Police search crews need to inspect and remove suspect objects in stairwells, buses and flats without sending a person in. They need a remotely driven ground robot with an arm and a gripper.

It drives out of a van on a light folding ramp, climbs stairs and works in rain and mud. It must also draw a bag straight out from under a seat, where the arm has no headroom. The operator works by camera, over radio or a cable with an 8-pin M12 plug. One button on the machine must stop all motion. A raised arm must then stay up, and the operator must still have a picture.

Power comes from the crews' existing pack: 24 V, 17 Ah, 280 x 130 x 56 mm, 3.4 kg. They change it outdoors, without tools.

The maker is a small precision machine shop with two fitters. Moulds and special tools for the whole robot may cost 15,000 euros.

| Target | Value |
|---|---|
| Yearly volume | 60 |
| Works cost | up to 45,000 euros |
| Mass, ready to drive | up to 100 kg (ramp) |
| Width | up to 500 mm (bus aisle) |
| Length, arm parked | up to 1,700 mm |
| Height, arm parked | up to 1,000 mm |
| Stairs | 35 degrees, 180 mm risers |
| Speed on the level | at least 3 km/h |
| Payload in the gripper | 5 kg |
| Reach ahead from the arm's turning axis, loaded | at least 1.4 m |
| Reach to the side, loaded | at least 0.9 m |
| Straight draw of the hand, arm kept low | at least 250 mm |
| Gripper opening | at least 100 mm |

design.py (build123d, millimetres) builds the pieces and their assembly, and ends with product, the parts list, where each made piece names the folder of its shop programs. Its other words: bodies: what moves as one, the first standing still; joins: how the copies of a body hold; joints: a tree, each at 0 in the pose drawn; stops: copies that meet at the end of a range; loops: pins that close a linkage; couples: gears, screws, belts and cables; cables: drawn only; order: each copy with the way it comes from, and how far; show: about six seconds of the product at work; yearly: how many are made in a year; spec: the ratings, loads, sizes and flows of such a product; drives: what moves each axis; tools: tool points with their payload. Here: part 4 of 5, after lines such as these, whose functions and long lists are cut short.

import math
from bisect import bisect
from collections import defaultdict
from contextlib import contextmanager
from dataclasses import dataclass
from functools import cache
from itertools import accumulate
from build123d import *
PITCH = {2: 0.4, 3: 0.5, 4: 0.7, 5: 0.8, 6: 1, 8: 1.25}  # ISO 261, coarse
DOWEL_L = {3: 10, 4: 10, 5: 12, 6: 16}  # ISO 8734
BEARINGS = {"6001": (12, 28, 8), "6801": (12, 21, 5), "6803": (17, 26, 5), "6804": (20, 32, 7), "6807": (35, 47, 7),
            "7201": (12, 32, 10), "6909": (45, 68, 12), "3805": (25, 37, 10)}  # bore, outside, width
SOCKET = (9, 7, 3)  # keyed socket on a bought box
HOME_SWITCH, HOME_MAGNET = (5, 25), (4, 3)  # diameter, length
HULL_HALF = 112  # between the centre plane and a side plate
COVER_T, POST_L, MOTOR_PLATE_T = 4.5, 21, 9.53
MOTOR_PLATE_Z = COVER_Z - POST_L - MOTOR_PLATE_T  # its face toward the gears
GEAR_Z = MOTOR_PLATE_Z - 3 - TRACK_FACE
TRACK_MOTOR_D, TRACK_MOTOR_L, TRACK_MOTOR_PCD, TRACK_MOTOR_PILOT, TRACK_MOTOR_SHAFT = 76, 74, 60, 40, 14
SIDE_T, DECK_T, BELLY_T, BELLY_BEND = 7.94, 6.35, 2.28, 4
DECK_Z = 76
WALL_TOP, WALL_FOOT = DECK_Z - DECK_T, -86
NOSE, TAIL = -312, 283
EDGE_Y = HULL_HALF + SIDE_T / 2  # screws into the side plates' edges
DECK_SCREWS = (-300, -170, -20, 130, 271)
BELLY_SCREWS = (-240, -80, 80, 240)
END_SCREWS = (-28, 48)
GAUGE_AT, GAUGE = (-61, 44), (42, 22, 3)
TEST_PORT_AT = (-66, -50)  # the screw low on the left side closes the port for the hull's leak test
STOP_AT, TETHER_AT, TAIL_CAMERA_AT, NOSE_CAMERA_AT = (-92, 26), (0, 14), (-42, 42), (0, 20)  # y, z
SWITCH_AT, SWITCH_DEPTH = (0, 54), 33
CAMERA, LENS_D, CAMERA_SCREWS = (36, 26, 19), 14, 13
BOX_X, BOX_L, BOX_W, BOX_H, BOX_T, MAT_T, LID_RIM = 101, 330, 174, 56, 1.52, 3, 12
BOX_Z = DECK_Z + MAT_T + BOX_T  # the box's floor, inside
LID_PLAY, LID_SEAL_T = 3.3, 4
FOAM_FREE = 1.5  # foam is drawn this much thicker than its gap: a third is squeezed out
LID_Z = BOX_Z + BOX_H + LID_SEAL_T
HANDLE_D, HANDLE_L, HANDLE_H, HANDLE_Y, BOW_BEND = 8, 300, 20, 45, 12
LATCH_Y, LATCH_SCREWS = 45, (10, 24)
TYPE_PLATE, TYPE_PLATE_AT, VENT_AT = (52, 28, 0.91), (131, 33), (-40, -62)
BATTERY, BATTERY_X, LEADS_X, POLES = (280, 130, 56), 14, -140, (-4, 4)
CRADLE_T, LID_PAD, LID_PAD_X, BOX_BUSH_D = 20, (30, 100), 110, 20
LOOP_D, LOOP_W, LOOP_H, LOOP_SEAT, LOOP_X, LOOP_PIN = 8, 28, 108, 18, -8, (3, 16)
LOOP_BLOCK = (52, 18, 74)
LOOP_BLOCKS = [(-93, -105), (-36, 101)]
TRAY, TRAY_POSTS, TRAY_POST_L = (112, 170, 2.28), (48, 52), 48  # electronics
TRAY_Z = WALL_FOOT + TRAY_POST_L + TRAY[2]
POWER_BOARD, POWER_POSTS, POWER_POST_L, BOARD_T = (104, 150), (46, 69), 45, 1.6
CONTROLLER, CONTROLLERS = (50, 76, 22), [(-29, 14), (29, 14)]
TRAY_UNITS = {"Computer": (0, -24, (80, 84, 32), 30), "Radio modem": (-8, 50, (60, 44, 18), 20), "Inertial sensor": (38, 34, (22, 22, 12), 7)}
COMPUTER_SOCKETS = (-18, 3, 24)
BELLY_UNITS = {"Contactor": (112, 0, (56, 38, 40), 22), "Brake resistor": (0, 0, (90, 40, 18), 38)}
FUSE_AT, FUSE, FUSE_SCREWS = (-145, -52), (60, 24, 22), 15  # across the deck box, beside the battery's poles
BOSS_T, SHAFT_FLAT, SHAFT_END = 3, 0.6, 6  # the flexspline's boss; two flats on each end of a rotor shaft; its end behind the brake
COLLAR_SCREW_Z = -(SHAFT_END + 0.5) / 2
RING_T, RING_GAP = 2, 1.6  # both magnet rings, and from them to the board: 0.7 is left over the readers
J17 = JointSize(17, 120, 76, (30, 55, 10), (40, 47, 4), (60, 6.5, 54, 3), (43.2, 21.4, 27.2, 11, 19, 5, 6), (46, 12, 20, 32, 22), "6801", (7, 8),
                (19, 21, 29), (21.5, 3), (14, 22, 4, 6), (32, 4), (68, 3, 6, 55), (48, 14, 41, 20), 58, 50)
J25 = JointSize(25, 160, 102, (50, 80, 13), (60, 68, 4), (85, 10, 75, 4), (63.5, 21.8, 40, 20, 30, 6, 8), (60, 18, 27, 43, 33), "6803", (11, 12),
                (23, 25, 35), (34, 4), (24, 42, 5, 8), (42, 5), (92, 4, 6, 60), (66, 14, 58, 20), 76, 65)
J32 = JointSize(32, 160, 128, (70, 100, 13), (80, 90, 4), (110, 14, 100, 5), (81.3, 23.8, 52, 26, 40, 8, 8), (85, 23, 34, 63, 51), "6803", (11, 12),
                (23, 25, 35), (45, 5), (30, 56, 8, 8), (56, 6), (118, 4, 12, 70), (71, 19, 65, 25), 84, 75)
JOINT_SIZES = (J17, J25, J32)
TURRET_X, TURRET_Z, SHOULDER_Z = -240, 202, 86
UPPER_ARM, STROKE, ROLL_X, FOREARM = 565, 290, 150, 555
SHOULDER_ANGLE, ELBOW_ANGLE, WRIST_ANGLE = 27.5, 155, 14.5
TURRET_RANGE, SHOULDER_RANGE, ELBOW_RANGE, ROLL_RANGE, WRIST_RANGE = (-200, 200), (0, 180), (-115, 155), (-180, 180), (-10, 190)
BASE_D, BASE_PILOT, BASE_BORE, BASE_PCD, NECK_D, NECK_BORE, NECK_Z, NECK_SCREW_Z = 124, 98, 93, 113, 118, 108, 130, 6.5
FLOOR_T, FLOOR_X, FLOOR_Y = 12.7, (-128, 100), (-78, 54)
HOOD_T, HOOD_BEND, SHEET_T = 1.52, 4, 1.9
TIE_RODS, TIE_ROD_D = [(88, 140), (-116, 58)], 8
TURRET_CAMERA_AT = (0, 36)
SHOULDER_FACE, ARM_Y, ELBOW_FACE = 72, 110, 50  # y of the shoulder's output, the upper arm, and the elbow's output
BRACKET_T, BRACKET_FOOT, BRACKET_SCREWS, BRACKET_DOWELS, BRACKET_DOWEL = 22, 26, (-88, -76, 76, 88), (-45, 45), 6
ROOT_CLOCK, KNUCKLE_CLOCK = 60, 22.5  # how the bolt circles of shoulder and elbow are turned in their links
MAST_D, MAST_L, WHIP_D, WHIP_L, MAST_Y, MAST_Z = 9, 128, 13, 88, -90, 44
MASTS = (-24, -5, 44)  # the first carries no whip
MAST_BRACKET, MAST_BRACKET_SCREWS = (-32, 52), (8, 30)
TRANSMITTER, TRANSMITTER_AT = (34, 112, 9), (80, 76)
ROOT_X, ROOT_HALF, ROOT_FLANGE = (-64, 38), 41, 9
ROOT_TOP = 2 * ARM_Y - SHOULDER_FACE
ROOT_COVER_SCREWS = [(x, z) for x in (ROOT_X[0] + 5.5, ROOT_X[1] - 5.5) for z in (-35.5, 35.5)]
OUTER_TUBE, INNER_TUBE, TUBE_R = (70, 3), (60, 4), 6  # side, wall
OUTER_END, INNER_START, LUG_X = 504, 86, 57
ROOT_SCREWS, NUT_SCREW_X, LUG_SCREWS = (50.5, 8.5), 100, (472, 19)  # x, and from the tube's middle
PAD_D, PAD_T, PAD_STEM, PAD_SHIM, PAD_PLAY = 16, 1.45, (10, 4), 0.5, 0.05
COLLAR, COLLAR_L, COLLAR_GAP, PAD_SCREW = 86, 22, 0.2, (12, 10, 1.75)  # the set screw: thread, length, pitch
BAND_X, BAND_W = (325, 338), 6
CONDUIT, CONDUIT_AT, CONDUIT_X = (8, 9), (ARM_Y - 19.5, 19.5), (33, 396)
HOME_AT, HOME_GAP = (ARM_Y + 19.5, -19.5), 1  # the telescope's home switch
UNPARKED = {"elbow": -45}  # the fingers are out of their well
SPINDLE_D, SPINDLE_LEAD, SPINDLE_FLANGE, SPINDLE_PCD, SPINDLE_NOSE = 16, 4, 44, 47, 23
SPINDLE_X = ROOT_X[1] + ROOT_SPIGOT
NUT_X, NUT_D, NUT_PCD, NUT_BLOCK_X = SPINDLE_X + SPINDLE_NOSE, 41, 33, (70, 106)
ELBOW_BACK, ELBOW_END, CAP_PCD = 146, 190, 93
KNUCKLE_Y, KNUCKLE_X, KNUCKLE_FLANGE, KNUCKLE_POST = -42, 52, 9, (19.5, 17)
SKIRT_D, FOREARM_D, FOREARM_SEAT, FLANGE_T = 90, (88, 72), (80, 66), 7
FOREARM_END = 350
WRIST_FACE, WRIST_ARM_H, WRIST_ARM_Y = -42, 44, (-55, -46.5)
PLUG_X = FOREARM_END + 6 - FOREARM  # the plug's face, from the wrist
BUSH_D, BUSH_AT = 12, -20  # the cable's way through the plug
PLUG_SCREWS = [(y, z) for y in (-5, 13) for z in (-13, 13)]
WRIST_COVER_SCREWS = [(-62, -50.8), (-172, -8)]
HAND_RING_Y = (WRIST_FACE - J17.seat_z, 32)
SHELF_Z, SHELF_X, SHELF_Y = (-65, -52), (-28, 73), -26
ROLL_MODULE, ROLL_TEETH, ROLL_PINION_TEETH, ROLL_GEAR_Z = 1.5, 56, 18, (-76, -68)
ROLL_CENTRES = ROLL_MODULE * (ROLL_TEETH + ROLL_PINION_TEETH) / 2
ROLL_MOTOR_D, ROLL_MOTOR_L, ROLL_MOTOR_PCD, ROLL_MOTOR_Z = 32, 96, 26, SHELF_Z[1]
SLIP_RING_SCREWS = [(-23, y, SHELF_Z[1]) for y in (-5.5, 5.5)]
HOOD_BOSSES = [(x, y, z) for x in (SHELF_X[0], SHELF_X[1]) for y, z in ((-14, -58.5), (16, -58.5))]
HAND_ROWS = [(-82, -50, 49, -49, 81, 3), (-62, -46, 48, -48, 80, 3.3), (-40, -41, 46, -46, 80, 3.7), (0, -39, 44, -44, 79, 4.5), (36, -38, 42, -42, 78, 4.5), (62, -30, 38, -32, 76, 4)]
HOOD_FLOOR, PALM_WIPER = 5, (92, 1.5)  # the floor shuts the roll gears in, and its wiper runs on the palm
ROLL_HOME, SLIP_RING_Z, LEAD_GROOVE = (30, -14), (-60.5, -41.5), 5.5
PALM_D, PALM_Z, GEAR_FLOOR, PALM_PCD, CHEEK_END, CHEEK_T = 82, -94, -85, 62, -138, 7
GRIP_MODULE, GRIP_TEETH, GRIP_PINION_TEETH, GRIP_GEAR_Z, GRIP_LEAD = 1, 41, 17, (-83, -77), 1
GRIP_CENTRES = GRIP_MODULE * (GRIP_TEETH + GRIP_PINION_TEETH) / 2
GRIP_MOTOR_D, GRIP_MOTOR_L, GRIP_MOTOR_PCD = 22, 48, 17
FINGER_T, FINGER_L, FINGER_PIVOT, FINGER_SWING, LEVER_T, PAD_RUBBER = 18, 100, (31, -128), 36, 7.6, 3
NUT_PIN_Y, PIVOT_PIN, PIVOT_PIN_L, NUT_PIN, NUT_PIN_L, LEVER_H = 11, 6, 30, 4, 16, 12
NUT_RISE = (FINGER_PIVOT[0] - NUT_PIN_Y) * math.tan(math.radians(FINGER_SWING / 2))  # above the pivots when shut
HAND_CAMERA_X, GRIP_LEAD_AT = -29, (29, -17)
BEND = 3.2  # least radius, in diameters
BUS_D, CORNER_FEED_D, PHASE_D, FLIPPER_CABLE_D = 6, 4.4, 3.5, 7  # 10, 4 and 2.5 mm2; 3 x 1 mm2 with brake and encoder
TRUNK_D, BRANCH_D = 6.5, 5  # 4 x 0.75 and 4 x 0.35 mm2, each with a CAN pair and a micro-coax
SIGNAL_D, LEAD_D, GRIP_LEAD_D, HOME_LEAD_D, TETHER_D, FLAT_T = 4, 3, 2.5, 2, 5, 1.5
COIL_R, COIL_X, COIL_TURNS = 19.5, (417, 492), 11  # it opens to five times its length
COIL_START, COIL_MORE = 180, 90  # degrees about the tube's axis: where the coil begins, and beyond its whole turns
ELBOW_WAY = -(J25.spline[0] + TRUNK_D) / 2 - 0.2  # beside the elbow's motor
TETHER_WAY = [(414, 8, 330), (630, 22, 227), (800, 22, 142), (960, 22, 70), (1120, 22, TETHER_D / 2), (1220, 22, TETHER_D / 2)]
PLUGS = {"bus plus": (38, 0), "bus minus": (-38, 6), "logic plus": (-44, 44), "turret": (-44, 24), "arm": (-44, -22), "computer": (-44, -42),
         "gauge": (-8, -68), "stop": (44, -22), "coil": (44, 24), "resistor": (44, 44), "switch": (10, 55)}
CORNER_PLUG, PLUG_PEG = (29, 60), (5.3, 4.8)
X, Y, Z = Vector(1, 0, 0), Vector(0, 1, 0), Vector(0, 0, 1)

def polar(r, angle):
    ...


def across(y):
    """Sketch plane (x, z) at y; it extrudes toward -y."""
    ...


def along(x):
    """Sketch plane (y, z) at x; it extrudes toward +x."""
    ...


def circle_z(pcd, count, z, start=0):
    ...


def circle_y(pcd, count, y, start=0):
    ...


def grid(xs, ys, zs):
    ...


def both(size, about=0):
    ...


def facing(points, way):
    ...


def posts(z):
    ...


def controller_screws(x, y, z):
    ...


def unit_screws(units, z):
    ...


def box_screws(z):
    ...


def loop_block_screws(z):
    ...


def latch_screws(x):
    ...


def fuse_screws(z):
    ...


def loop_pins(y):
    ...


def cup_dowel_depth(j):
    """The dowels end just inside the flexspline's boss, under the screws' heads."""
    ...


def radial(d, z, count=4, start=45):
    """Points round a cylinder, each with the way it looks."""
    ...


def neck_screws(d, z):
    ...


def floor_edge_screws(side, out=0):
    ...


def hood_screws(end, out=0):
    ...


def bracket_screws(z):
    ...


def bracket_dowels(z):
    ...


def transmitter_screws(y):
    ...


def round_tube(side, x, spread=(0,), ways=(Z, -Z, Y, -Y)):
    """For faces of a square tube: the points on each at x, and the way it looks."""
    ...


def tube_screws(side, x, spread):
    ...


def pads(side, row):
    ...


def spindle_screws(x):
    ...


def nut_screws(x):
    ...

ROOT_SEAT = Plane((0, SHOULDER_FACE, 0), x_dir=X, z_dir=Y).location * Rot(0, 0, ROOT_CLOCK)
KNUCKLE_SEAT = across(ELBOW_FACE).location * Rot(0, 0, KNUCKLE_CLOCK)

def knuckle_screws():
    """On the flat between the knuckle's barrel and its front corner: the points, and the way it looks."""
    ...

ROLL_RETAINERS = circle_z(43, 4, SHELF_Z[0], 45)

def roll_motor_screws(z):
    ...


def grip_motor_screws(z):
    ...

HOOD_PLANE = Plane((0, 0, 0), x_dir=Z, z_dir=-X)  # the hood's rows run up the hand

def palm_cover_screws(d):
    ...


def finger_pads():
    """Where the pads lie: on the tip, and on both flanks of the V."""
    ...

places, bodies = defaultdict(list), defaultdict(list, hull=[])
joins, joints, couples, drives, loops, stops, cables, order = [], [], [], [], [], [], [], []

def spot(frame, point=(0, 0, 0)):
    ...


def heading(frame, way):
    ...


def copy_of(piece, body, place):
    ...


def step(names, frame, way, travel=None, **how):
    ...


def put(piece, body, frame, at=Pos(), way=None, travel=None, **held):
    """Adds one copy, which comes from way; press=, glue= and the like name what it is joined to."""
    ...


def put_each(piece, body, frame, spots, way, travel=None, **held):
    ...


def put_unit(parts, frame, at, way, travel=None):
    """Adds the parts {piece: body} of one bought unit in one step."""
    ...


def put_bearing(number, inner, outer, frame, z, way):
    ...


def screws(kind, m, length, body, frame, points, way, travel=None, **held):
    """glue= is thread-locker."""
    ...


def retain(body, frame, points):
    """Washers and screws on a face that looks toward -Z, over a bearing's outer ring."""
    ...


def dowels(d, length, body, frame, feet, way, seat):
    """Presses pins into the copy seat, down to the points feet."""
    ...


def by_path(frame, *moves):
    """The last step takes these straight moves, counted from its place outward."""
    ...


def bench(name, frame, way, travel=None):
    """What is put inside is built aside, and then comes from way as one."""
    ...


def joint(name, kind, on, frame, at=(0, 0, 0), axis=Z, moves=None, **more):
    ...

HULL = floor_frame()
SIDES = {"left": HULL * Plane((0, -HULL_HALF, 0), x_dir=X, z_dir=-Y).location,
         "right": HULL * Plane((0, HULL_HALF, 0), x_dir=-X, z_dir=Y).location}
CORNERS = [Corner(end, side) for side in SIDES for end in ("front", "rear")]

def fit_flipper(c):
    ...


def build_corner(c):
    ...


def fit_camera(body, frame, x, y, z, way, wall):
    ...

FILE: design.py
def build_hull():
    # Pan, side plates and deck meet on a film of flange sealant
    under, tail = WALL_FOOT - BELLY_T, TAIL + BELLY_T
    put("Belly pan", "hull", HULL)
    fit_camera("hull", HULL, NOSE, *NOSE_CAMERA_AT, -X, BELLY_T)
    fit_camera("hull", HULL, TAIL, *TAIL_CAMERA_AT, X, BELLY_T)
    for piece, at in (("Main switch", SWITCH_AT), ("Tether socket", TETHER_AT)):
        put(piece, "hull", HULL, facing([(tail, *at)], X)[0], X)
        put("Panel nut", "hull", HULL, facing([(TAIL, *at)], -X)[0], -X, 40)
    put("Tether plug", "hull", HULL, facing([(tail, *TETHER_AT)], X)[0], X)
    for name, (x, y, _, _) in BELLY_UNITS.items():
        put(name, "hull", HULL, Pos(x, y, WALL_FOOT), Z)
    screws("Button", 3, 8, "hull", HULL, unit_screws(BELLY_UNITS, under), -Z)
    put_each("Tray post", "hull", HULL, facing(grid(*map(both, TRAY_POSTS), [WALL_FOOT]), Z), Z)
    screws("Button", 4, 10, "hull", HULL, grid(*map(both, TRAY_POSTS), [under]), -Z)
    with bench("electronics", HULL, Z):
        put("Electronics tray", "hull", HULL, Pos(0, 0, TRAY_Z))
        for name, (x, y, _, _) in TRAY_UNITS.items():
            put(name, "hull", HULL, Pos(x, y, TRAY_Z), Z)
        put_each("Board post", "hull", HULL, facing(grid(*map(both, POWER_POSTS), [TRAY_Z]), Z), Z)
        screws("Button", 3, 8, "hull", HULL, unit_screws(TRAY_UNITS, TRAY_Z - TRAY[2]) + grid(*map(both, POWER_POSTS), [TRAY_Z - TRAY[2]]), -Z)
    screws("Button", 4, 10, "hull", HULL, grid(*map(both, TRAY_POSTS), [TRAY_Z]), Z)
    put("Power board", "hull", HULL, Pos(0, 0, TRAY_Z + POWER_POST_L), Z)
    screws("Button", 3, 8, "hull", HULL, grid(*map(both, POWER_POSTS), [TRAY_Z + POWER_POST_L + BOARD_T]), Z)
    for side, frame in SIDES.items():
        with bench(f"{side} side", frame, Z):
            plate = put(f"{side.title()} side plate", "hull", frame)
            for c in (c for c in CORNERS if c.side == side):
                with bench(f"{c.name} corner", frame, -Z):
                    build_corner(c)
                screws("Button", 6, 16, "hull", c.frame, posts(SIDE_T), Z)
            for at in CONTROLLERS:
                put("Motor controller", "hull", frame, Pos(*at, 0), -Z)
                screws("Button", 4, 10, "hull", frame, controller_screws(*at, -3), -Z)
            if side == "left":
                put("Battery gauge", "hull", frame, Pos(*GAUGE_AT, SIDE_T - GAUGE[2]), Z, glue=plate)
                screws("Button", 4, 8, "hull", frame, [(*TEST_PORT_AT, SIDE_T)], Z)
    put("Stop button", "hull", HULL, facing([(tail, *STOP_AT)], X)[0], X)
    put("Panel nut", "hull", HULL, facing([(TAIL, *STOP_AT)], -X)[0])
    by_path(HULL, X * -20.5, Z * 80)
    screws("Button", 4, 10, "hull", HULL, grid(BELLY_SCREWS, both(EDGE_Y), [under]), -Z)
    for x, way in ((NOSE - BELLY_T, -X), (tail, X)):
        screws("Button", 4, 10, "hull", HULL, grid([x], both(EDGE_Y), END_SCREWS), way)
    with bench("deck", HULL, Z):
        put("Deck", "hull", HULL)
        put("Turret base", "hull", HULL, Pos(TURRET_X, 0, DECK_Z), Z)
        screws("Button", 6, 16, "hull", HULL * Pos(TURRET_X, 0, 0), circle_z(BASE_PCD, 6, WALL_TOP), -Z)
        for at in LOOP_BLOCKS:
            foot = HULL * Pos(*at, DECK_Z)
            block = put("Loop block", "hull", foot, way=Z)
            put("Lifting loop", "hull", foot, Pos(LOOP_X, 0, LOOP_BLOCK[2] - LOOP_SEAT), Z, glue=block)
            put_each("Loop pin", "hull", foot, facing(loop_pins(-LOOP_PIN[1] / 2), Y), Y * math.copysign(1, at[1]), 25, press=block)
        screws("Button", 6, 16, "hull", HULL, loop_block_screws(WALL_TOP), -Z)
    screws("Button", 4, 14, "hull", HULL, grid(DECK_SCREWS, both(EDGE_Y), [DECK_Z]), Z)


def fit_deck_box():
    box, lid = HULL * Pos(BOX_X, 0, BOX_Z), HULL * Pos(BOX_X, 0, LID_Z)
    put("Box mat", "hull", HULL, Pos(BOX_X, 0, DECK_Z + MAT_T / 2), Z)
    put_each("Box spacer", "hull", HULL, facing(box_screws(DECK_Z), Z), Z)
    with bench("box", HULL, Z):
        tray = put("Deck box", "hull", box)
        put("Box bush", "hull", box, facing([(LEADS_X, 0, -BOX_T)], -Z)[0], Z, snap=tray)
        for end in (box, box * Rot(0, 0, 180)):
            put_each("Draw latch", "hull", end, [Pos(BOX_L / 2 + BOX_T, y, 0) for y in both(LATCH_Y)], X, 20)
            screws("Button", 3, 6, "hull", end, latch_screws(BOX_L / 2), -X)
        put("Type plate", "hull", box, across(-BOX_W / 2 - BOX_T).location * Pos(*TYPE_PLATE_AT), -Y, 10, glue=tray)
        put("Main fuse", "hull", box, Pos(*FUSE_AT) * Rot(0, 0, 90), Z)
        screws("Button", 3, 6, "hull", box, fuse_screws(-BOX_T), -Z)
    screws("Button", 5, 10, "hull", HULL, box_screws(BOX_Z), Z)
    put("Battery cradle", "hull", box, way=Z, glue=tray)
    put("Battery", "hull", box, Pos(BATTERY_X, 0, 0), Z)
    with bench("lid", HULL, Z):
        cover = put("Box lid", "hull", lid, Rot(180, 0, 0))
        put("Lid vent", "hull", lid, Pos(*VENT_AT, BOX_T), Z, 8, snap=cover)
        put("Lid seal", "hull", lid, Pos(0, 0, -FOAM_FREE * LID_SEAL_T), -Z, glue=cover)
        put_each("Lid pad", "hull", lid, [Pos(x, 0, 0) for x in both(LID_PAD_X, BATTERY_X)], -Z, glue=cover)
        put_each("Lid rail", "hull", lid, [Pos(0, y, BOX_T) for y in both(HANDLE_Y)], Z)
        screws("Button", 4, 6, "hull", lid, grid(both(HANDLE_L / 2), both(HANDLE_Y), [0]), -Z)
    # The latches draw the lid down and go over centre; they are drawn shut
    joins.extend([latch, cover, "snap"] for latch in bodies["hull"] if latch.startswith("Draw latch"))


def fit_joint(name, j, frame, case, output, turn=Rot()):
    """Builds a cartridge with its housing on the body case and its hub, turned by turn, on the body output; returns its stator and rotor."""
    n, rotor, m, turned = j.size, f"{name} rotor", j.cup[5], frame * turn
    cup_pin, output_pin, back = j.cup_pin[1], j.output_pin[1], frame * Pos(0, 0, j.ring_z)
    with bench(f"{name} cartridge", frame, Z):
        put(f"Joint housing {n}", case, frame)
        ring = put_unit({f"Crossed roller {n} outer ring": case, f"Crossed roller {n} inner ring": output}, frame, Pos(0, 0, j.roller_z), Z)[1]
        hub = put(f"Joint hub {n}", output, turned, way=Z, press=ring)
        cap = put(f"Joint cap {n}", case, frame, way=Z)
        put(f"Joint seal {n}", case, frame, Pos(0, 0, -1.5) * Rot(180, 0, 0), Z, press=cap)
        dowels(output_pin, DOWEL_L[output_pin], output, turned, j.output_dowels(-DOWEL_L[output_pin] / 2), Z, hub)
        dowels(cup_pin, DOWEL_L[cup_pin], output, turned, j.cup_dowels(j.roller_z + cup_dowel_depth(j)), -Z, hub)
        put(f"Clamp disc {n}", output, turned, Pos(0, 0, j.cup_z), -Z)
        flexspline = put(f"Flexspline {n}", output, turned, way=-Z)
        screws("Cap", m, {5: 14, 6: 16, 8: 18}[m], output, turned, j.cup_screws(j.cup_z - BOSS_T), -Z)
        put(f"Circular spline {n}", case, frame, way=-Z)
        with bench(f"{name} motor", frame, -Z):
            can = put(f"Motor can {n}", case, frame)
            stator = put(f"Stator {n}", case, frame, way=-Z, glue=can)
            front = put_bearing(j.bearing, rotor, case, frame, j.can_z - 7, -Z)[0]
            shaft = put(f"Rotor shaft {n}", rotor, frame, way=-Z, press=front)
            magnets = put(f"Rotor {n}", rotor, frame, way=-Z, glue=shaft)
            generator = put(f"Wave generator {n}", rotor, frame, way=Z, glue=shaft)
            joins.append([put_bearing(j.bearing, rotor, case, frame, j.brake_z + 1, -Z)[0], shaft, "press"])
            put(f"Rear plate {n}", case, frame, way=-Z)
        screws("Cap", j.spline[3], j.motor_screw, case, frame, j.spline_screws(j.rim_z), -Z)
        put_unit({f"Brake {j.brake[0]} body": case, f"Brake {j.brake[0]} disc": rotor}, frame, Pos(0, 0, j.brake_z), -Z)
        screws("Cap", 3, j.brake[3], case, frame, j.brake_screws(j.ring_z), -Z)
        collar = put(f"Ring collar {j.shaft}", rotor, back, way=-Z)
        screws("Set", 3, 6, rotor, back, [(j.shaft / 2 - SHAFT_FLAT + 6, 0, COLLAR_SCREW_Z)], X, 14, glue=collar)
        put(f"Rotor magnet ring {j.rings[1]}", rotor, frame, Pos(0, 0, j.board_z + RING_GAP), -Z, glue=collar)
        tube = put(f"Cable tube {n}", output, frame, way=-Z, glue=hub)
        put(f"Output magnet ring {j.tube[1]}", output, frame, Pos(0, 0, j.board_z + RING_GAP), -Z, glue=tube)
        put_each("Driver post", case, frame, facing(j.board_posts(j.ring_z), -Z), -Z, 20)
        put(f"Joint driver {j.board}", case, frame, Pos(0, 0, j.board_z) * Rot(180, 0, 0), -Z)
        screws("Button", 3, 6, case, frame, j.board_posts(j.board_z - BOARD_T), -Z)
    screws("Cap", j.case[1], j.case[3], case, frame, j.case_screws(-1 - j.case[1]), Z)
    joint(rotor, "hinge", case, frame)
    lay_joint_leads(j, frame, case)
    couples.append({"follows": rotor, "drive": name, "ratio": -j.ratio, "between": [generator, flexspline], "unit": True})
    return [stator, magnets]


def drive_joint(name, on, moves, frame, by, limits, rated, peak, speed, **more):
    joint(name, "hinge", on, frame, moves=moves, range=list(limits), **more)
    drives.append({"joint": name, "by": by, "rated": rated, "peak": peak, "speed": speed, "brake": True})


def axis_frame(frame, at, way, x=X):
    return frame * Plane(at, x_dir=x, z_dir=way).location


TURRET = HULL * Pos(TURRET_X, 0, TURRET_Z)
UPPER = TURRET * Pos(0, 0, SHOULDER_Z) * Rot(0, -SHOULDER_ANGLE, 0)
ELBOW = UPPER * Pos(UPPER_ARM, 0, 0)
FORE = ELBOW * Rot(0, -ELBOW_ANGLE, 0)
WRIST = FORE * Pos(FOREARM, 0, 0)
HAND = WRIST * Rot(0, 180 + WRIST_ANGLE, 0)
A2 = axis_frame(TURRET, (0, SHOULDER_FACE, SHOULDER_Z), Y)
A4 = axis_frame(ELBOW, (0, ELBOW_FACE, 0), -Y)
A5 = axis_frame(FORE, (ROLL_X, 0, 0), X, Y)
A6 = axis_frame(HAND, (0, WRIST_FACE, 0), -Y)
SPINDLE = axis_frame(UPPER, (SPINDLE_X, ARM_Y, 0), X, Y)

def build_turret():
    motor = fit_joint("turret", J25, TURRET, "hull", "turret")
    drive_joint("turret", "hull", "turret", TURRET, motor, TURRET_RANGE, 80, 176, 30)
    neck = HULL * Pos(TURRET_X, 0, NECK_Z)
    put("Turret neck", "hull", neck, way=Z)
    for point, way in neck_screws(NECK_D, NECK_SCREW_Z):
        screws("Countersunk", 3, 10, "hull", neck, [point], way)
    floor = put("Turret floor", "turret", TURRET, way=Z)
    screws("Cap", 5, 16, "turret", TURRET, J25.output_screws(FLOOR_T - 5.7), Z)
    dowels(BRACKET_DOWEL, DOWEL_L[BRACKET_DOWEL], "turret", TURRET, bracket_dowels(FLOOR_T - DOWEL_L[BRACKET_DOWEL] / 2), Z, floor)
    put("Shoulder bracket", "turret", TURRET, way=Z)
    screws("Cap", 6, 25, "turret", TURRET, bracket_screws(BRACKET_FOOT), Z)
    motor = fit_joint("shoulder", J32, A2, "turret", "upper arm", Rot(0, 0, ROOT_CLOCK - SHOULDER_ANGLE))
    drive_joint("shoulder", "turret", "upper arm", A2, motor, [SHOULDER_ANGLE - a for a in SHOULDER_RANGE[::-1]], 200, 372, 15, after=UNPARKED)
    with bench("hood", TURRET, Z):
        hood = put("Turret hood", "turret", TURRET)
        put("Well liner", "turret", TURRET, way=X - Z, travel=40, glue=hood)
        fit_camera("turret", TURRET, FLOOR_X[0], *TURRET_CAMERA_AT, -X, HOOD_T)
    for end in (-1, 1):
        screws("Button", 4, 10, "turret", TURRET, hood_screws(end, HOOD_T), X * end)
    wall = FLOOR_Y[0] - SHEET_T
    with bench("turret side", TURRET, -Y):
        put("Turret left side", "turret", TURRET, across(FLOOR_Y[0]).location)
        put_each("Tie rod", "turret", TURRET, facing([(x, FLOOR_Y[0], z) for x, z in TIE_RODS], Y), Y)
        screws("Button", 4, 10, "turret", TURRET, [(x, wall, z) for x, z in TIE_RODS], -Y)
        put("Video transmitter", "turret", TURRET, across(wall).location * Pos(*TRANSMITTER_AT), -Y)
        screws("Button", 3, 8, "turret", TURRET, transmitter_screws(FLOOR_Y[0]), Y)
        put("Mast bracket", "turret", TURRET, way=-Y)
        screws("Button", 4, 10, "turret", TURRET, grid(MAST_BRACKET_SCREWS, [FLOOR_Y[0]], [MAST_Z - 6]), Y)
        put_each("Antenna mast", "turret", TURRET, [Pos(x, MAST_Y, MAST_Z) for x in MASTS], Z)
        screws("Cap", 4, 16, "turret", TURRET, grid(MASTS, [MAST_Y], [MAST_Z - 7]), -Z)
        put_each("Antenna", "turret", TURRET, [Pos(x, MAST_Y, MAST_Z + MAST_L) for x in MASTS[1:]], Z)
    put("Turret right side", "turret", TURRET, across(FLOOR_Y[1] + SHEET_T).location, Y)
    screws("Button", 4, 10, "turret", TURRET, floor_edge_screws(-1, SHEET_T), -Y)
    screws("Button", 4, 10, "turret", TURRET, floor_edge_screws(1, SHEET_T) + [(x, FLOOR_Y[1] + SHEET_T, z) for x, z in TIE_RODS], Y)


def build_upper_arm():
    outer, inner = "upper arm", "inner arm"
    root = put("Arm root", outer, UPPER, way=Y)
    screws("Cap", J32.output[2], 20, outer, UPPER * ROOT_SEAT, J32.output_screws(ROOT_FLANGE), Z)
    nose = SPINDLE * Pos(0, 0, SPINDLE_NOSE)
    motor, screw, nut = [copy_of("Spindle motor", outer, SPINDLE), copy_of("Spindle screw", "spindle", nose), copy_of("Spindle nut", inner, nose)]
    step([motor, screw, nut], UPPER, X)
    for point in spindle_screws(SPINDLE_X + 6):
        screws("Countersunk", 4, 14, outer, UPPER, [point], X)
        by_path(UPPER, X * 15, Vector(0, point[1] - ARM_Y, point[2]).normalized() * 6, X * 400)
    put("Cable conduit", outer, UPPER, along(CONDUIT_X[0]).location * Pos(*CONDUIT_AT), X, 60, glue=root)
    put("Home switch", outer, UPPER, along(NUT_BLOCK_X[0] - HOME_GAP - HOME_SWITCH[1]).location * Pos(*HOME_AT), X, 40, glue=root)
    put("Root cover", outer, UPPER, across(ROOT_TOP + SHEET_T).location, Y)
    screws("Button", 3, 8, outer, UPPER, [(x, ROOT_TOP + SHEET_T, z) for x, z in ROOT_COVER_SCREWS], Y)
    with bench("nut block", UPPER, X, 400):
        block = put("Nut block", inner, UPPER)
        put("Home magnet", inner, UPPER, along(NUT_BLOCK_X[0]).location * Pos(*HOME_AT), -X, 10, glue=block)
        for (points, way), (heads, _) in zip(pads(INNER_TUBE[0], 0), pads(INNER_TUBE[0] + 2 * PAD_SHIM, 0)):
            put_each("Pad shim", inner, UPPER, facing(points, way), way, 10)
            put_each("Slide pad", inner, UPPER, facing(heads, way), way, 10, press=block)
    screws("Cap", 4, 16, inner, UPPER, nut_screws(NUT_BLOCK_X[1] - 2), X)
    put("Inner tube", inner, UPPER, way=X, travel=450)
    for points, way in round_tube(INNER_TUBE[0], NUT_SCREW_X):
        screws("Countersunk", 4, 10, inner, UPPER, points, way)
    heads = INNER_TUBE[0] + 2 * (PAD_PLAY + PAD_T)
    with bench("outer tube", UPPER, X, 500):
        tube = put("Outer tube", outer, UPPER)
        put_each("Arm band", outer, UPPER, [along(x).location * Pos(ARM_Y, 0) for x in BAND_X], X, glue=tube)
        put("Mouth collar", outer, UPPER, way=X, travel=40, glue=tube)
        for points, way in pads(heads, 1):
            put_each("Slide pad", outer, UPPER, facing(points, -way), None, press=tube)
            by_path(UPPER, way * -4.2, X * 50)
        put("Wiper", outer, UPPER, along(OUTER_END).location * Pos(ARM_Y, 0), X, glue=tube)
    for points, way in tube_screws(OUTER_TUBE[0], *ROOT_SCREWS):
        screws("Button", 8, 16, outer, UPPER, points, way)
    for points, way in pads(heads + 2 * (PAD_STEM[1] + PAD_SCREW[1]), 1):
        screws("Set", *PAD_SCREW[:2], outer, UPPER, points, way)
    put("Elbow housing", inner, ELBOW, way=X)
    for points, way in tube_screws(INNER_TUBE[0], *LUG_SCREWS):
        screws("Countersunk", 4, 10, inner, UPPER, points, way, 18)
    for points, way in tube_screws(OUTER_TUBE[0], *LUG_SCREWS):
        put_each("Access plug", outer, UPPER, facing(points, way), way, 8, snap=tube)
    joint("telescope", "slide", outer, SPINDLE, moves=inner, range=[0, STROKE], after=UNPARKED)
    joint("spindle", "hinge", outer, SPINDLE)
    couples.append({"follows": "spindle", "drive": "telescope", "ratio": -360 / SPINDLE_LEAD, "between": [screw, nut], "unit": True})
    drives.append({"joint": "telescope", "by": [motor, screw], "rated": 700, "peak": 1100, "speed": 40, "brake": True})
    stops.extend([{"joint": "telescope", "at": 0, "between": [nut, motor]}, {"joint": "telescope", "at": STROKE, "between": [nut, screw]}])


def build_forearm():
    motor = fit_joint("elbow", J25, A4, "inner arm", "elbow", Rot(0, 0, ELBOW_ANGLE + KNUCKLE_CLOCK))
    drive_joint("elbow", "inner arm", "elbow", A4, motor, [a - ELBOW_ANGLE for a in ELBOW_RANGE], 70, 176, 25)
    cap = axis_frame(ELBOW, (0, ELBOW_BACK, 0), Y)
    put("Elbow cap", "inner arm", cap, way=Z)
    screws("Cap", 3, 12, "inner arm", cap, circle_z(CAP_PCD, 3, 6), Z)
    put("Elbow knuckle", "elbow", FORE, way=-Y)
    screws("Cap", 5, 18, "elbow", FORE * KNUCKLE_SEAT, J25.output_screws(KNUCKLE_FLANGE), Z)
    put("Knuckle post", "elbow", FORE, across(ELBOW_FACE - KNUCKLE_FLANGE).location * Pos(*KNUCKLE_POST), -Y)
    motor = fit_joint("roll", J17, A5, "elbow", "forearm")
    drive_joint("roll", "elbow", "forearm", A5, motor, ROLL_RANGE, 20, 54, 45, after=UNPARKED)
    screws("Button", 4, 6, "elbow", FORE, *knuckle_screws())
    put("Knuckle cover", "elbow", FORE, across(KNUCKLE_Y).location, -Y)
    screws("Cap", 4, 12, "elbow", FORE, [(KNUCKLE_POST[0], KNUCKLE_Y - 4, KNUCKLE_POST[1])], -Y)
    put("Forearm flange", "forearm", A5, way=Z)
    screws("Cap", 4, 14, "forearm", A5, J17.output_screws(FLANGE_T), Z)
    put("Forearm tube", "forearm", A5, way=Z)
    for point, way in radial(FOREARM_D[0], FLANGE_T + 10):
        screws("Button", 4, 10, "forearm", A5, [point], way)
    plug = axis_frame(WRIST, (PLUG_X, 0, 0), X, Y)
    with bench("wrist", WRIST, X):
        put("Wrist arm", "forearm", WRIST)
        wall = put("Wrist plug", "forearm", plug, way=-Z)
        put("Cable bush", "forearm", plug, Pos(BUSH_AT, 0), -Z, snap=wall)
        screws("Cap", 5, 16, "forearm", plug, [(*p, -6) for p in PLUG_SCREWS], -Z)
    for point, way in radial(FOREARM_D[1] + 0.2, -16):
        screws("Button", 4, 8, "forearm", plug, [point], way)
    with bench("hand", WRIST, Y):
        build_hand()
    by_path(HAND, Y * 6, Z * 30, Y * 3, Z * 230)
    screws("Cap", 4, 20, "forearm", WRIST, circle_y(J17.output[1], 6, WRIST_ARM_Y[0]), -Y)
    for piece, way in (("Upper wrist cover", -Z), ("Lower wrist cover", Z)):
        put(piece, "forearm", WRIST)
        by_path(WRIST, way * 24, Y * -120)
        screws("Cap", 3, 8, "forearm", WRIST, [(*p, way.Z * (WRIST_ARM_H / 2 + 3)) for p in WRIST_COVER_SCREWS], way, 30)


def build_gripper():
    body, nut_z = "gripper", FINGER_PIVOT[1] + NUT_RISE
    palm = put("Palm", body, HAND)
    motor_face = Pos(GRIP_CENTRES, 0, PALM_Z) * Rot(180, 0, 0)
    motor = put_unit({"Grip motor": body, "Grip motor shaft": "grip pinion"}, HAND, motor_face, -Z)
    screws("Cap", 2, 10, body, HAND, grip_motor_screws(GEAR_FLOOR - 3), Z)
    pinion = put("Grip pinion", "grip pinion", HAND, Pos(GRIP_CENTRES, 0, 0), Z, glue=motor[1])
    put("Hand camera", body, HAND, Pos(HAND_CAMERA_X, 0, PALM_Z), -Z, glue=palm)
    put("Grip bush", body, HAND, Pos(0, 0, PALM_Z), -Z, press=palm)
    put("Grip thrust bearing", body, HAND, Pos(0, 0, GEAR_FLOOR - 2), Z)
    screw = put("Grip screw", "grip screw", HAND, way=Z)
    with bench("grip nut", HAND, -Z):
        nut = put("Grip nut", "grip nut", HAND, Pos(0, 0, nut_z))
        put_each("Nut pin", "grip nut", HAND, facing(grid([-NUT_PIN_L / 2], both(NUT_PIN_Y), [nut_z]), X), X, press=nut)
    for name, side in (("left finger", -1), ("right finger", 1)):
        pivot = axis_frame(HAND, (0, side * FINGER_PIVOT[0], FINGER_PIVOT[1]), X * side, Y * side)
        slot = Vector(polar(1, -FINGER_SWING / 2))
        finger = put("Finger", name, pivot, way=slot, travel=40)
        for face in finger_pads():
            put("Finger pad", name, pivot, face, Z, 30, glue=finger)
        put("Finger pin", body, pivot, Pos(0, 0, -PIVOT_PIN_L / 2), Z, 40, press=palm)
        joint(name, "hinge", body, pivot)
        loops.append({"between": [name, "grip nut"], "type": "slot", "at": spot(HAND, (0, side * NUT_PIN_Y, nut_z)), "axis": heading(HAND, X), "along": heading(pivot, slot)})
    put("Palm cover", body, HAND, way=-Z)
    for point, way in palm_cover_screws(PALM_D + 4.4):
        screws("Button", 3, 8, body, HAND, [point], way)
    put("Palm wiper", "hand", HAND, Pos(0, 0, HAND_ROWS[0][0] + (HOOD_FLOOR - PALM_WIPER[1]) / 2), Z, 20)
    with bench("roll gear", HAND, Z):
        gear = put("Roll gear", body, HAND)
        put("Washer M6", body, HAND, Pos(0, 0, ROLL_GEAR_Z[0]), -Z, 10, glue=gear)
        put("Home magnet", body, HAND, Pos(ROLL_HOME[0], -ROLL_HOME[1], ROLL_GEAR_Z[1] - HOME_MAGNET[1]), Z, 10, glue=gear)
    screws("Cap", 4, 12, body, HAND, circle_z(PALM_PCD, 4, ROLL_GEAR_Z[1] - 4.5, 45), Z)
    joint("grip", "slide", body, HAND, (0, 0, nut_z), -Z, moves="grip nut", range=[0, round(2 * NUT_RISE, 2)], after=UNPARKED)
    joint("grip screw", "hinge", body, HAND)
    joint("grip pinion", "hinge", body, HAND, (GRIP_CENTRES, 0, 0))
    couples.append({"follows": "grip screw", "drive": "grip", "ratio": 360 / GRIP_LEAD, "between": [screw, nut]})
    couples.append({"follows": "grip pinion", "drive": "grip screw", "ratio": -GRIP_TEETH / GRIP_PINION_TEETH, "between": [pinion, screw]})
    drives.append({"joint": "grip", "by": motor, "rated": 1500, "peak": 2500, "speed": 2.2, "brake": True})
    return gear


def build_hand():
    shelf = put("Hand body", "hand", HAND)
    put("Home switch", "hand", HAND, Pos(*ROLL_HOME, ROLL_GEAR_Z[1] + HOME_GAP), -Z, 30, glue=shelf)
    face, mesh = HAND * Pos(ROLL_CENTRES, 0, ROLL_MOTOR_Z), Rot(0, 0, 180 / ROLL_PINION_TEETH)
    motor = [copy_of("Roll motor", "hand", face), copy_of("Roll motor shaft", "roll pinion", face * mesh)]
    step(motor, HAND, Z)
    screws("Cap", 3, 14, "hand", HAND, roll_motor_screws(SHELF_Z[0] + 3.5), -Z)
    pinion = put("Roll pinion", "roll pinion", HAND, Pos(ROLL_CENTRES, 0, 0) * mesh, -Z, glue=motor[1])
    inner = put_bearing("3805", "gripper", "hand", HAND, SHELF_Z[0], -Z)[0]
    retain("hand", HAND, ROLL_RETAINERS)
    with bench("gripper", HAND, -Z):
        gear = build_gripper()
    joins.append([inner, gear, "press"])
    put("Circlip", "gripper", HAND, Pos(0, 0, SHELF_Z[0] + BEARINGS["3805"][2]), Z, 8, snap=gear)
    joins.append([put_unit({"Slip ring stator": "hand", "Slip ring rotor": "gripper"}, HAND, Pos(), Z, 22)[1], gear, "glue"])
    screws("Button", 3, 10, "hand", HAND, [(x, y, z + 4) for x, y, z in SLIP_RING_SCREWS], Z)
    wrist = fit_joint("wrist", J17, A6, "hand", "forearm", Rot(0, 0, WRIST_ANGLE))
    cap = axis_frame(HAND, (0, HAND_RING_Y[1], 0), Y, -X)
    put("Wrist cap", "hand", cap, way=Z)
    screws("Cap", 3, 12, "hand", cap, circle_z(J17.case[0], 3, 6), Z)
    for piece, way, points in (("Front hand hood", -X, HOOD_BOSSES[:2]), ("Rear hand hood", X, HOOD_BOSSES[2:])):
        put(piece, "hand", HAND, HOOD_PLANE.location, way)
        screws("Cap", 3, 8, "hand", HAND, [Vector(p) + way * 3 for p in points], way, 30)
    drive_joint("wrist", "forearm", "hand", A6 * Rot(180, 0, 0), wrist, [a - WRIST_ANGLE for a in WRIST_RANGE], 20, 54, 45, after=UNPARKED)
    joint("hand roll", "hinge", "hand", HAND, moves="gripper", after=UNPARKED)
    joint("roll pinion", "hinge", "hand", HAND, (ROLL_CENTRES, 0, 0))
    couples.append({"follows": "roll pinion", "drive": "hand roll", "ratio": -ROLL_TEETH / ROLL_PINION_TEETH, "between": [pinion, gear]})
    drives.append({"joint": "hand roll", "by": motor, "rated": 10, "peak": 16, "speed": 90, "brake": True})


def on(body, frame, *points):
    return [(body, (frame * Pos(*point)).position) for point in points]


def stations(d, corners):
    """Ends and tangent points of a cable that turns at the corners (body, place)."""
    ways = [(b[1] - a[1]).normalized() for a, b in zip(corners, corners[1:])]
    marks = [(*corners[0], ways[0])]
    for (body, at), before, after in zip(corners[1:-1], ways, ways[1:]):
        reach = BEND * d * math.tan(math.radians(before.get_angle(after)) / 2)
        marks += [(body, at - before * reach, before), (body, at + after * reach, after)] if reach > 0.2 else [(body, at, after)]
    marks.append((*corners[-1], ways[-1]))
    return [mark for mark, following in zip(marks, marks[1:]) if (following[1] - mark[1]).dot(mark[2]) > 0.5] + marks[-1:]


def cable(d, corners, colour="black", marks=()):
    through = [[body, [round(v, 2) for v in at], [round(v, 4) for v in way]] for body, at, way in marks or stations(d, corners)]
    cables.append({"d": d, "finish": f"{colour} rubber", "through": through})


def lay_joint_leads(j, frame, case):
    """From stator and brake to the driver."""
    winding, out = (j.motor[0] + j.motor[3]) / 4, j.lead_r
    start = [(0.5 - winding, 0, j.plate_z + 2), (-out, 0, j.brake_z + 0.7)] if winding < out - 1 else [(-out, 0, j.plate_z + 2)]
    for y in (-2.6, 0, 2.6):
        cable(2.5, on(case, frame, *((x, y, z) for x, _, z in start), (-out, y, j.brake_z - 6), (-out, y * 4.8 / 2.6, j.board_z)), "orange")
    cable(1.5, on(case, frame, *((*j.brake_plug, z) for z in (j.ring_z, j.board_z))), "red")


def lay_flat_end(j, frame, case, side, start=(0, 0)):
    """A bus cable's wires lie flat from its end to their plug."""
    x, y, z = j.plug(side)
    cable(FLAT_T, on(case, frame, (*start, j.board_z - BOARD_T), (*start, j.board_z - BOARD_T - 5), (x, y + 4 * side, z - 1.5)), "grey")


def lay_hull_cables():
    hull, box = (lambda *points, frame=frame: on("hull", frame, *points) for frame in (HULL, HULL * Pos(BOX_X, 0, BOX_Z)))
    top, pole_x = TRAY_Z + POWER_POST_L + BOARD_T, BOX_X + LEADS_X
    plug = lambda name, z, aside=0: [(PLUGS[name][0], PLUGS[name][1] + aside, height) for height in (z, top)]
    port = lambda end, k: (end * (TRAY_UNITS["Computer"][2][0] / 2 + SOCKET[2]), TRAY_UNITS["Computer"][1] + COMPUTER_SOCKETS[k], TRAY_Z + 16)
    toward = lambda point, x: [(x, *point[1:]), point]
    fuse, contactor = FUSE_AT[1] + FUSE[0] / 2, BELLY_UNITS["Contactor"][0] - BELLY_UNITS["Contactor"][2][0] / 2
    shaft = TRAY[0] / 2 + 5.5  # the heavy leads drop between the tray and the gear cases
    cable(BUS_D, box((LEADS_X, POLES[0] - 3.5, 42), (LEADS_X, fuse - 12, 42), (LEADS_X, fuse - 12, FUSE[2])), "red")
    cable(BUS_D, box((LEADS_X - 2, fuse, 16), (LEADS_X - 2, -2.8, 16)) + hull((pole_x - 2, -2.8, 48), (shaft, -6, 48), (shaft, -6, -66), (contactor, -6, -66)), "red")
    cable(BUS_D, hull((pole_x, POLES[1], BOX_Z + 34), (pole_x, POLES[1], 48), *plug("bus minus", 30)))
    cable(BUS_D, hull((contactor, 6, -66), (shaft, 6, -66), (shaft, 6, top + 8), (*PLUGS["bus plus"], top + 8)), "red")
    cable(LEAD_D, box((LEADS_X + 4.5, fuse, 12), (LEADS_X + 4.5, -3, 12)) + hull((pole_x + 4.5, -3, 68), (pole_x + 12, 14, 52), *plug("logic plus", 42)), "red")
    cable(LEAD_D, hull((contactor, 14, -54), (shaft, 14, -54), (shaft + 2.5, 24, 28), *plug("coil", 28)))
    for aside in both(2):
        cable(LEAD_D, hull((45, 16 + aside, -78), (shaft, 16 + aside, -78), (shaft, 44 + aside, -50), (shaft + 2.5, 44 + aside, 32), *plug("resistor", 32, aside)))
    cable(SIGNAL_D, hull((TAIL - 15, STOP_AT[0] + 7, STOP_AT[1]), (TAIL - 6, -64, 24), (TAIL - 6, -3.5, 24), (140, -3.5, 24), (120, -3.5, 50), *plug("stop", 42)), "yellow")
    cable(LEAD_D, hull((TAIL + BELLY_T - SWITCH_DEPTH, *SWITCH_AT), (110, *SWITCH_AT), *plug("switch", SWITCH_AT[1])), "red")
    cable(LEAD_D, hull((GAUGE_AT[0] - 10, -HULL_HALF - SIDE_T + GAUGE[2], GAUGE_AT[1] + 3), (GAUGE_AT[0] - 10, -111, GAUGE_AT[1] + 3), (-69, -100, 58), (-62, -72, 58), *plug("gauge", 58)))
    for name, aside, k in (("computer", 0, 0), ("arm", 4, 1)):
        cable(LEAD_D, hull(*plug(name, 28, aside)[::-1], (-64, PLUGS[name][1] + aside, 28), *toward(port(-1, k), -62)))
    cable(SIGNAL_D, hull((NOSE + CAMERA[2], *NOSE_CAMERA_AT), (-150, *NOSE_CAMERA_AT), (-120, 0, port(-1, 2)[2]), port(-1, 2)), "grey")
    cable(SIGNAL_D, hull((TAIL - CAMERA[2], TAIL_CAMERA_AT[0], 50), (60, TAIL_CAMERA_AT[0], 50), *toward(port(1, 0), 60)), "grey")
    cable(SIGNAL_D, hull((TAIL + BELLY_T - 16, *TETHER_AT), (230, *TETHER_AT), (200, 0, 0), (150, 0, 0), (120, 0, port(1, 2)[2]), port(1, 2)), "grey")
    cable(LEAD_D, hull((-8, 18, TRAY_Z + 10), (-8, 28, TRAY_Z + 10)), "grey")
    cable(LEAD_D, hull((33, 18, TRAY_Z + 6), (33, 23, TRAY_Z + 6)), "grey")
    for end in (-1, 1):
        for side in (-1, 1):
            corner = lambda *points: hull(*((end * x, side * y, z) for x, y, z in points))
            (x, z), face = CONTROLLERS[1], HULL_HALF - CONTROLLER[2] - SOCKET[2]
            flank = x + CONTROLLER[0] / 2 + SOCKET[2]
            for aside, colour in zip(both(2.5), ("red", "black")):
                cable(CORNER_FEED_D, corner((x + aside, CORNER_PLUG[1] + 3, top), (x + aside, CORNER_PLUG[1] + 3, z + 22), (x + aside, face, z + 22)), colour)
            cable(LEAD_D, corner((x, CORNER_PLUG[1] - 3, top), (x, CORNER_PLUG[1] - 3, z + 22), (x - 18, 68, z + 22), (x - 18, face, z + 22)), "grey")
            for y in (96.5, 100, 103.5):
                cable(PHASE_D, corner((flank, y, z + 32), (74, y, z + 32), (86.5, y, 27)), "orange")
            cable(SIGNAL_D, corner((flank, 100, z + 20), (68, 100, z + 20), (79, 100, 20)), "grey")
            cable(FLIPPER_CABLE_D, corner((x + 12, 97, z - CONTROLLER[1] / 2 - SOCKET[2]), (x + 12, 97, -46)), "orange")
            cable(LEAD_D, corner((187, 50, 36), (174, 50, 36), (160, 52, 54), (130, 52, 54), (84, 62, 54), (x + 18, 68, z + 22), (x + 18, face, z + 22)), "grey")
    x, y, z = Vector(TURRET_X, 0, TURRET_Z) + Vector(J25.plug(-1, 0))
    cable(BRANCH_D, hull((x, y - 4, z - 2.5), (TURRET_X + 14, 0, 68), (-200, 0, 59), (-125, 0, 59), (-80, 24, 59), *plug("turret", 59)))
    trunk, radio, under = -2.1, 3.3, FLOOR_Y[0] + TRUNK_D / 2 + 0.5  # side by side in the turret's tube; behind the shoulder's driver
    cable(TRUNK_D, hull(*plug("arm", 45, -2)[::-1], (-80, -24, 45), (-125, 0, 45), (TURRET_X + trunk, 0, 45), (TURRET_X + trunk, 0, z))
          + on("turret", TURRET, (trunk, 0, -4), (trunk, 0, 20), (trunk, under, 20), (trunk, under, SHOULDER_Z - J32.plug(1)[1] - 6)))
    (x, height), modem = TRANSMITTER_AT, TRAY_UNITS["Radio modem"][0] - TRAY_UNITS["Radio modem"][2][0] / 2
    cable(SIGNAL_D, hull((modem, 34, TRAY_Z + 9), (-61, 34, TRAY_Z + 9), (-61, 34, 52), (-125, 0, 52), (TURRET_X + radio, 0, 52), (TURRET_X + radio, 0, z))
          + on("turret", TURRET, (radio, 0, -4), (radio + 0.5, 0, 19), (radio + 0.5, -32, 19), (x + 2, -50, 19), (x + 2, -50, height - 2), (x + 2, FLOOR_Y[0] - SHEET_T, height - 2)), "grey")
    cable(TETHER_D, hull((TAIL + BELLY_T + 50, *TETHER_AT)) + on("hull", Pos(), *TETHER_WAY))


def lay_arm_cables():
    turret, upper, inner, hand = (lambda *points, body=body, frame=frame: on(body, frame, *points)
                                  for body, frame in (("turret", TURRET), ("upper arm", UPPER), ("inner arm", ELBOW), ("hand", HAND)))
    board, wall, (x, z) = SHOULDER_FACE + J32.board_z - BOARD_T, FLOOR_Y[0] - SHEET_T, TRANSMITTER_AT
    cable(LEAD_D, turret((FLOOR_X[0] + 12, -CAMERA[0] / 2, 36), (FLOOR_X[0] + 12, -55, 36), (-50, -55, 135), (x - 2, -55, 135), (x - 2, -55, z + 2), (x - 2, wall, z + 2)), "grey")
    lay_flat_end(J32, A2, "turret", -1)
    lay_flat_end(J25, A4, "inner arm", -1, (ELBOW_WAY, 0))
    lay_flat_end(J25, A4, "inner arm", 1)
    lay_flat_end(J17, A5, "elbow", 1)
    lay_flat_end(J17, A6, "hand", -1)
    for mast, rise, y in ((MASTS[2], 50, wall - 4), (MASTS[1], 40, wall - 2)):
        cable(2.5, turret((x - TRANSMITTER[0] / 2, y, z + rise), (mast + 9, y, z + rise), (mast + 9, y, MAST_Z + MAST_L - 8), (mast + 4, MAST_Y + 3, MAST_Z + MAST_L + 6)))
    cable(SIGNAL_D, on("turret", UPPER, (2.3, board, -2.3)) + upper((2.3, SHOULDER_FACE - 6, -2.3), (2.3, ARM_Y - 18, -2.3)), "orange")
    cable(HOME_LEAD_D, upper((NUT_BLOCK_X[0] - HOME_GAP - HOME_SWITCH[1], *HOME_AT), (20, *HOME_AT), (20, ARM_Y + 12.7, -12.7)), "grey")

    head = stations(TRUNK_D, on("turret", UPPER, (-1.5, board, 1.5)) + upper((-1.5, 60, 1.5), (-1.5, CONDUIT_AT[0], 1.5), (24, *CONDUIT_AT), (CONDUIT_X[1], *CONDUIT_AT)))
    quarters, coil = 4 * COIL_TURNS, []
    for k in range(quarters + 1):  # a coil gives the telescope its slack
        angle, pitch = COIL_START + k * (360 * COIL_TURNS + COIL_MORE) / quarters, (COIL_X[1] - COIL_X[0]) / quarters
        (y, z), (dy, dz) = polar(COIL_R, angle), polar(1, angle + 90)
        coil.append(("inner arm", Vector(spot(UPPER, (COIL_X[0] + k * pitch, ARM_Y + y, z))), Vector(heading(UPPER, (0.06, dy, dz)))))
    board = ELBOW_FACE - J25.board_z + BOARD_T
    cable(TRUNK_D, (), marks=head + coil)
    end = COIL_X[1] - UPPER_ARM  # the jacket is tied in the elbow's lug, and its wires go on side by side
    cable(FLAT_T, inner((end, ARM_Y, -COIL_R), (end + 1, ARM_Y + 7, 1 - COIL_R), (end + 10, ARM_Y + 12, 0), (ELBOW_WAY, ARM_Y + 12, 0), (ELBOW_WAY, board, 0)), "grey")

    roll_board, wrist_board = ROLL_X + J17.board_z - BOARD_T, WRIST_FACE - J17.board_z + BOARD_T
    cable(BRANCH_D, inner((0, board, 0)) + on("elbow", FORE, (0, ELBOW_FACE, 0), (0, 3.5, 0)) + on("elbow", A5, J17.plug(-1)))
    cable(BRANCH_D, on("elbow", FORE, (roll_board, 0, 0)) + on("forearm", FORE, (ROLL_X, 0, 0), (ROLL_X + 40, 0, 0), (FOREARM_END - 40, -20, 0))
          + on("forearm", WRIST, (-188, -20, 0), (-125, -66, 0), (0, -73, 0), (0, WRIST_FACE, 0)) + hand((0, wrist_board, 0)))
    cable(SIGNAL_D, on("hand", A6, J17.plug(1)) + hand((12, wrist_board + 8, 0), (32.6, wrist_board + 8, 0), (32.6, 32, 0), (49, 14.1, 0)))
    cable(LEAD_D, hand((ROLL_CENTRES - ROLL_MOTOR_D / 2, 0, -45), (6.25, 0, -45)))
    cable(HOME_LEAD_D, hand((*ROLL_HOME, ROLL_GEAR_Z[1] + HOME_GAP + HOME_SWITCH[1]), (*ROLL_HOME, -34), (41.5, -7.7, -34)), "grey")
    start, groove = SLIP_RING_Z[0] - 4, ROLL_GEAR_Z[0] + LEAD_GROOVE - 2  # both leads are potted in their grooves
    for end, onward, colour in (((HAND_CAMERA_X, 0), [(HAND_CAMERA_X, 0, PALM_Z + 10)], "grey"),
                                (GRIP_LEAD_AT, [(*GRIP_LEAD_AT, -125), (GRIP_LEAD_AT[0], 0.5 - GRIP_MOTOR_D / 2, -132)], "orange")):
        x, y, _ = Vector(end).normalized() * GRIP_LEAD_D / 2
        cable(GRIP_LEAD_D, on("gripper", HAND, (x, y, start), (x, y, groove), (*end, groove), *onward), colour)


def build():
    build_hull()
    for corner in CORNERS:
        fit_flipper(corner)
    fit_deck_box()
    build_turret()
    build_upper_arm()
    build_forearm()
    lay_hull_cables()
    lay_arm_cables()


def copies(piece, shape):
    return [place * shape for place in places[piece]]


build()

# ================================================================ Materials and bought parts
AL, AL7, SHEET_AL = "aluminium 6061-T6", "aluminium 7075-T6", "aluminium 5052-H32"
POM, STEEL, STAINLESS, BRONZE = "acetal (POM)", "alloy steel 42CrMo4", "stainless steel 303", "phosphor bronze"
ARM_BLUE, ARM_GREY, HULL_GREY, WHEEL_GREY = "#a9bccb paint", "#a8a9a6 paint", "#a7afbe paint", "#8e918e paint"
MADE = {
    (AL, HULL_GREY): ["Left side plate", "Right side plate", "Deck"],
    (SHEET_AL, HULL_GREY): ["Belly pan"],
    (SHEET_AL, "#aca9a0 paint"): ["Deck box", "Box lid"],
    (SHEET_AL, "aluminium"): ["Electronics tray", "Gear case floor", "Type plate"],
    (SHEET_AL, "#77797a paint"): ["Turret left side", "Turret right side"],
    (SHEET_AL, "#303331 paint"): ["Turret hood"],
    (SHEET_AL, "#565a60 paint"): ["Scraper plate"],
    (SHEET_AL, ARM_GREY): ["Root cover"],
    (AL, WHEEL_GREY): ["Drive wheel", "Hub cap"],
    (AL, ARM_BLUE): ["Forearm flange", "Forearm tube", "Wrist plug"],
    (AL, ARM_GREY): ["Arm root", "Elbow housing", "Elbow knuckle", "Outer tube", "Mouth collar"],
    (AL, "grey anodised aluminium"): ["Inner tube"],
    (AL, "aluminium"): ["Corner housing", "Corner cover", "Motor plate", "Worm cap", "Flipper spacer", "Loop block", "Turret base", "Turret floor", "Shoulder bracket", "Tie rod", "Mast bracket",
                        "Corner post", "Ring collar 12", "Ring collar 17", "Arm band", "Nut block", "Hand body", "Palm", *(f"{piece} {j.size}" for j in JOINT_SIZES for piece in ("Joint cap", "Joint housing", "Motor can", "Rear plate", "Cable tube"))],
    (AL7, "aluminium"): ["Flipper arm", "Flipper beam", "Tension block", "Wrist arm", "Roll gear", *(f"{piece} {j.size}" for j in JOINT_SIZES for piece in ("Joint hub", "Clamp disc", "Rotor shaft"))],
    (AL7, "dark grey anodised aluminium"): ["Finger"],
    (STEEL, "steel"): ["Flipper shaft", "Wheel shaft", "Worm", "Track gear", "Track pinion", "Roll pinion", "Grip pinion", "Grip screw", "Limiter plate"],
    (STAINLESS, "stainless steel"): ["Idler axle", "Antenna mast"],
    ("stainless steel 304", "stainless steel"): ["Lid rail", "Lifting loop", "Cable conduit"],
    (BRONZE, "bronze"): ["Worm wheel", "Grip nut"],
    (POM, "#6f7270 plastic"): ["Idler disc", "Inner rim"],
    (POM, "black plastic"): ["Slide rail", "Turret neck", "Slide pad"],
    ("rubber NR", "#3c3d3e rubber"): ["Belt"],
    ("rubber EPDM", "black rubber"): ["Wiper", "Palm wiper", "Finger pad"],
    ("foam", "black foam"): ["Box mat", "Lid seal", "Lid pad", "Battery cradle"],  # closed-cell EPDM
    ("PA12", "#303331 paint"): ["Well liner"],
    ("PA12", "grey plastic"): ["Gear case"],
    ("PA12", ARM_BLUE): ["Upper wrist cover", "Lower wrist cover"],
    ("PA12", "#c4c5c0 paint"): ["Elbow cap", "Wrist cap"],
    ("PA12", "#b3aeaa paint"): ["Knuckle cover"],
    ("PA12", "#a9b3b1 paint"): ["Front hand hood", "Rear hand hood", "Palm cover"],
    ("FR4", "green plastic"): ["Power board", *(f"Joint driver {j.board}" for j in JOINT_SIZES)],
}


def female(m, points, way, depth):
    return [{"male": False, "d": m, "pitch": PITCH[m], "from": list(p), "to": list(Vector(p) - way * depth)} for p in points]


def thread(male, d, pitch, z0, z1):
    return [{"male": male, "d": d, "pitch": pitch, "from": [0, 0, z0], "to": [0, 0, z1]}]


def bought(name, grams, finish="steel", material="steel", threads=()):
    return {"bought": name, "grams": grams, "finish": finish, "material": material, **({"threads": threads} if threads else {})}


def unit(name, parts, finish="steel", material="steel"):
    """The parts {piece: grams} of one bought unit; a part with threads gives (grams, threads)."""
    return {piece: bought(name, *((data[0], finish, material, data[1]) if isinstance(data, tuple) else (data, finish, material))) for piece, data in parts.items()}


def joint_parts(j):
    n, k = j.size, JOINT_SIZES.index(j)
    return {
        **unit(f"strain wave reducer, cup component set {n}, {j.ratio} to 1, {(24, 67, 137)[k]} N m at 2000 rpm, {(39, 108, 216)[k]} N m average, solid wave generator bored {j.shaft} with two flats",
               {f"Circular spline {n}": (75, 210, 445)[k], f"Flexspline {n}": (32, 66, 110)[k], f"Wave generator {n}": (43, 140, 300)[k]}),
        **unit("crossed roller bearing {} x {} x {}, split outer ring".format(*j.roller), {f"Crossed roller {n} outer ring": (71, 157, 200)[k], f"Crossed roller {n} inner ring": (49, 113, 150)[k]}),
        **unit(f"frameless torque motor {j.motor[0]} x {j.motor[1]}, 24 V, {(0.29, 0.85, 2.4)[k]} N m", {f"Stator {n}": (85, 205, 460)[k], f"Rotor {n}": (35, 80, 191)[k]}, "copper"),
        **unit(f"slim spring-applied brake {(0.32, 1.3, 3.2)[k]} N m, 24 V, {j.brake[0]} x {j.brake[1]}, hub bored {j.shaft} with two flats",
               {f"Brake {j.brake[0]} body": ((105, 220, 350)[k], female(3, j.board_posts(-j.brake[1]), -Z, 8)), f"Brake {j.brake[0]} disc": (15, 35, 50)[k]}, "blackened steel"),
        f"Joint seal {n}": bought("rotary shaft seal {} x {} x {}, nbr".format(*j.seal), (3, 5, 8)[k], "black rubber", "rubber"),
        f"Rotor magnet ring {j.rings[1]}": bought(f"magnetic encoder ring, absolute, {j.rings[1]} x {j.rings[2]} x {RING_T}", (4, 6, 6)[k], "blackened steel"),
        f"Output magnet ring {j.tube[1]}": bought(f"magnetic encoder ring, absolute, {j.tube[1]} x {j.rings[0]} x {RING_T}", (3, 4, 4)[k], "blackened steel"),
    }


BOX_GRAMS = {"Computer": 320, "Radio modem": 90, "Inertial sensor": 15, "Contactor": 190, "Main fuse": 50, "Brake resistor": 120}
BOX_NAMES = {"Computer": "embedded computer with CAN and four video inputs, 12 V 15 W", "Radio modem": "link modem for radio and tether, 12 V 4 W", "Inertial sensor": "inertial sensor, CAN, 5 V",
             "Contactor": "sealed contactor 24 V coil, 100 A, with precharge", "Main fuse": "fuse holder with 60 A fuse and a 5 A tap", "Brake resistor": "brake resistor 2.2 ohm 100 W with chopper"}

STANDARDS = {"Cap": "ISO4762", "Button": "ISO7380", "Countersunk": "ISO10642", "Set": "ISO4026"}  # cap screws in the arm's joints are of class 12.9
BOUGHT = {
    **{name: {"bought": f"{STANDARDS[name.split()[0]]} {name.split()[-1]}"} for name in places if name.split()[0] in STANDARDS},
    **{f"Bearing {n} {ring} ring": {"bought": f"BEARING {n}"} for n in ("6001", "6801", "6803", "6804") for ring in ("inner", "outer")},
    **unit("angular contact ball bearing 7201 B, 40 degrees, 12 x 32 x 10", {"Bearing 7201 inner ring": 12, "Bearing 7201 outer ring": 24}),
    **unit("ball bearing 6909 2RS, 45 x 68 x 12", {"Bearing 6909 inner ring": 50, "Bearing 6909 outer ring": 80}),
    **unit("ball bearing 6807 2RS, 35 x 47 x 7", {"Bearing 6807 inner ring": 11, "Bearing 6807 outer ring": 18}),
    **unit("double row ball bearing 3805 2RS, 25 x 37 x 10", {"Bearing 3805 inner ring": 12, "Bearing 3805 outer ring": 22}),
    **unit("drawn cup needle bearing HK2520, 25 x 32 x 20", {"Needle bearing cup": 18, "Needle bearing needles": 15}),
    **{name: part for j in JOINT_SIZES for name, part in joint_parts(j).items()},
    **unit("flat brushless planetary gear motor 24 V 250 W, 20 to 1, 10.5 N m at 170 rpm, with brake and encoder",
           {"Track motor": (1050, female(5, circle_z(TRACK_MOTOR_PCD, 4, 0, 45), -Z, 10)),
            "Track motor shaft": (70, female(6, [(0, 0, GEAR_Z - MOTOR_PLATE_Z - MOTOR_PLATE_T + 0.2)], -Z, 14))}, "blackened steel"),
    **unit("brushless planetary gear motor 42 mm 24 V 100 W, 20 to 1, 5 N m at 150 rpm, with brake and encoder", {"Flipper motor": 720, "Flipper motor shaft": 15}, "blackened steel"),
    **unit("brushless gear motor 24 V 100 W, 5 to 1, with brake, encoder, CAN driver, thrust bearings and lead screw Tr16x4",
           {"Spindle motor": 620, "Spindle screw": 430, "Spindle nut": (105, female(4, circle_z(NUT_PCD, 4, 8, 45), Z, 8))}),
    **unit("brushless planetary gear motor 32 mm 24 V 20 W, 66 to 1, 3.6 N m, with brake, encoder and CAN driver",
           {"Roll motor": (290, female(3, circle_z(ROLL_MOTOR_PCD, 4, 0, 45), -Z, 6)), "Roll motor shaft": 10}, "blackened steel"),
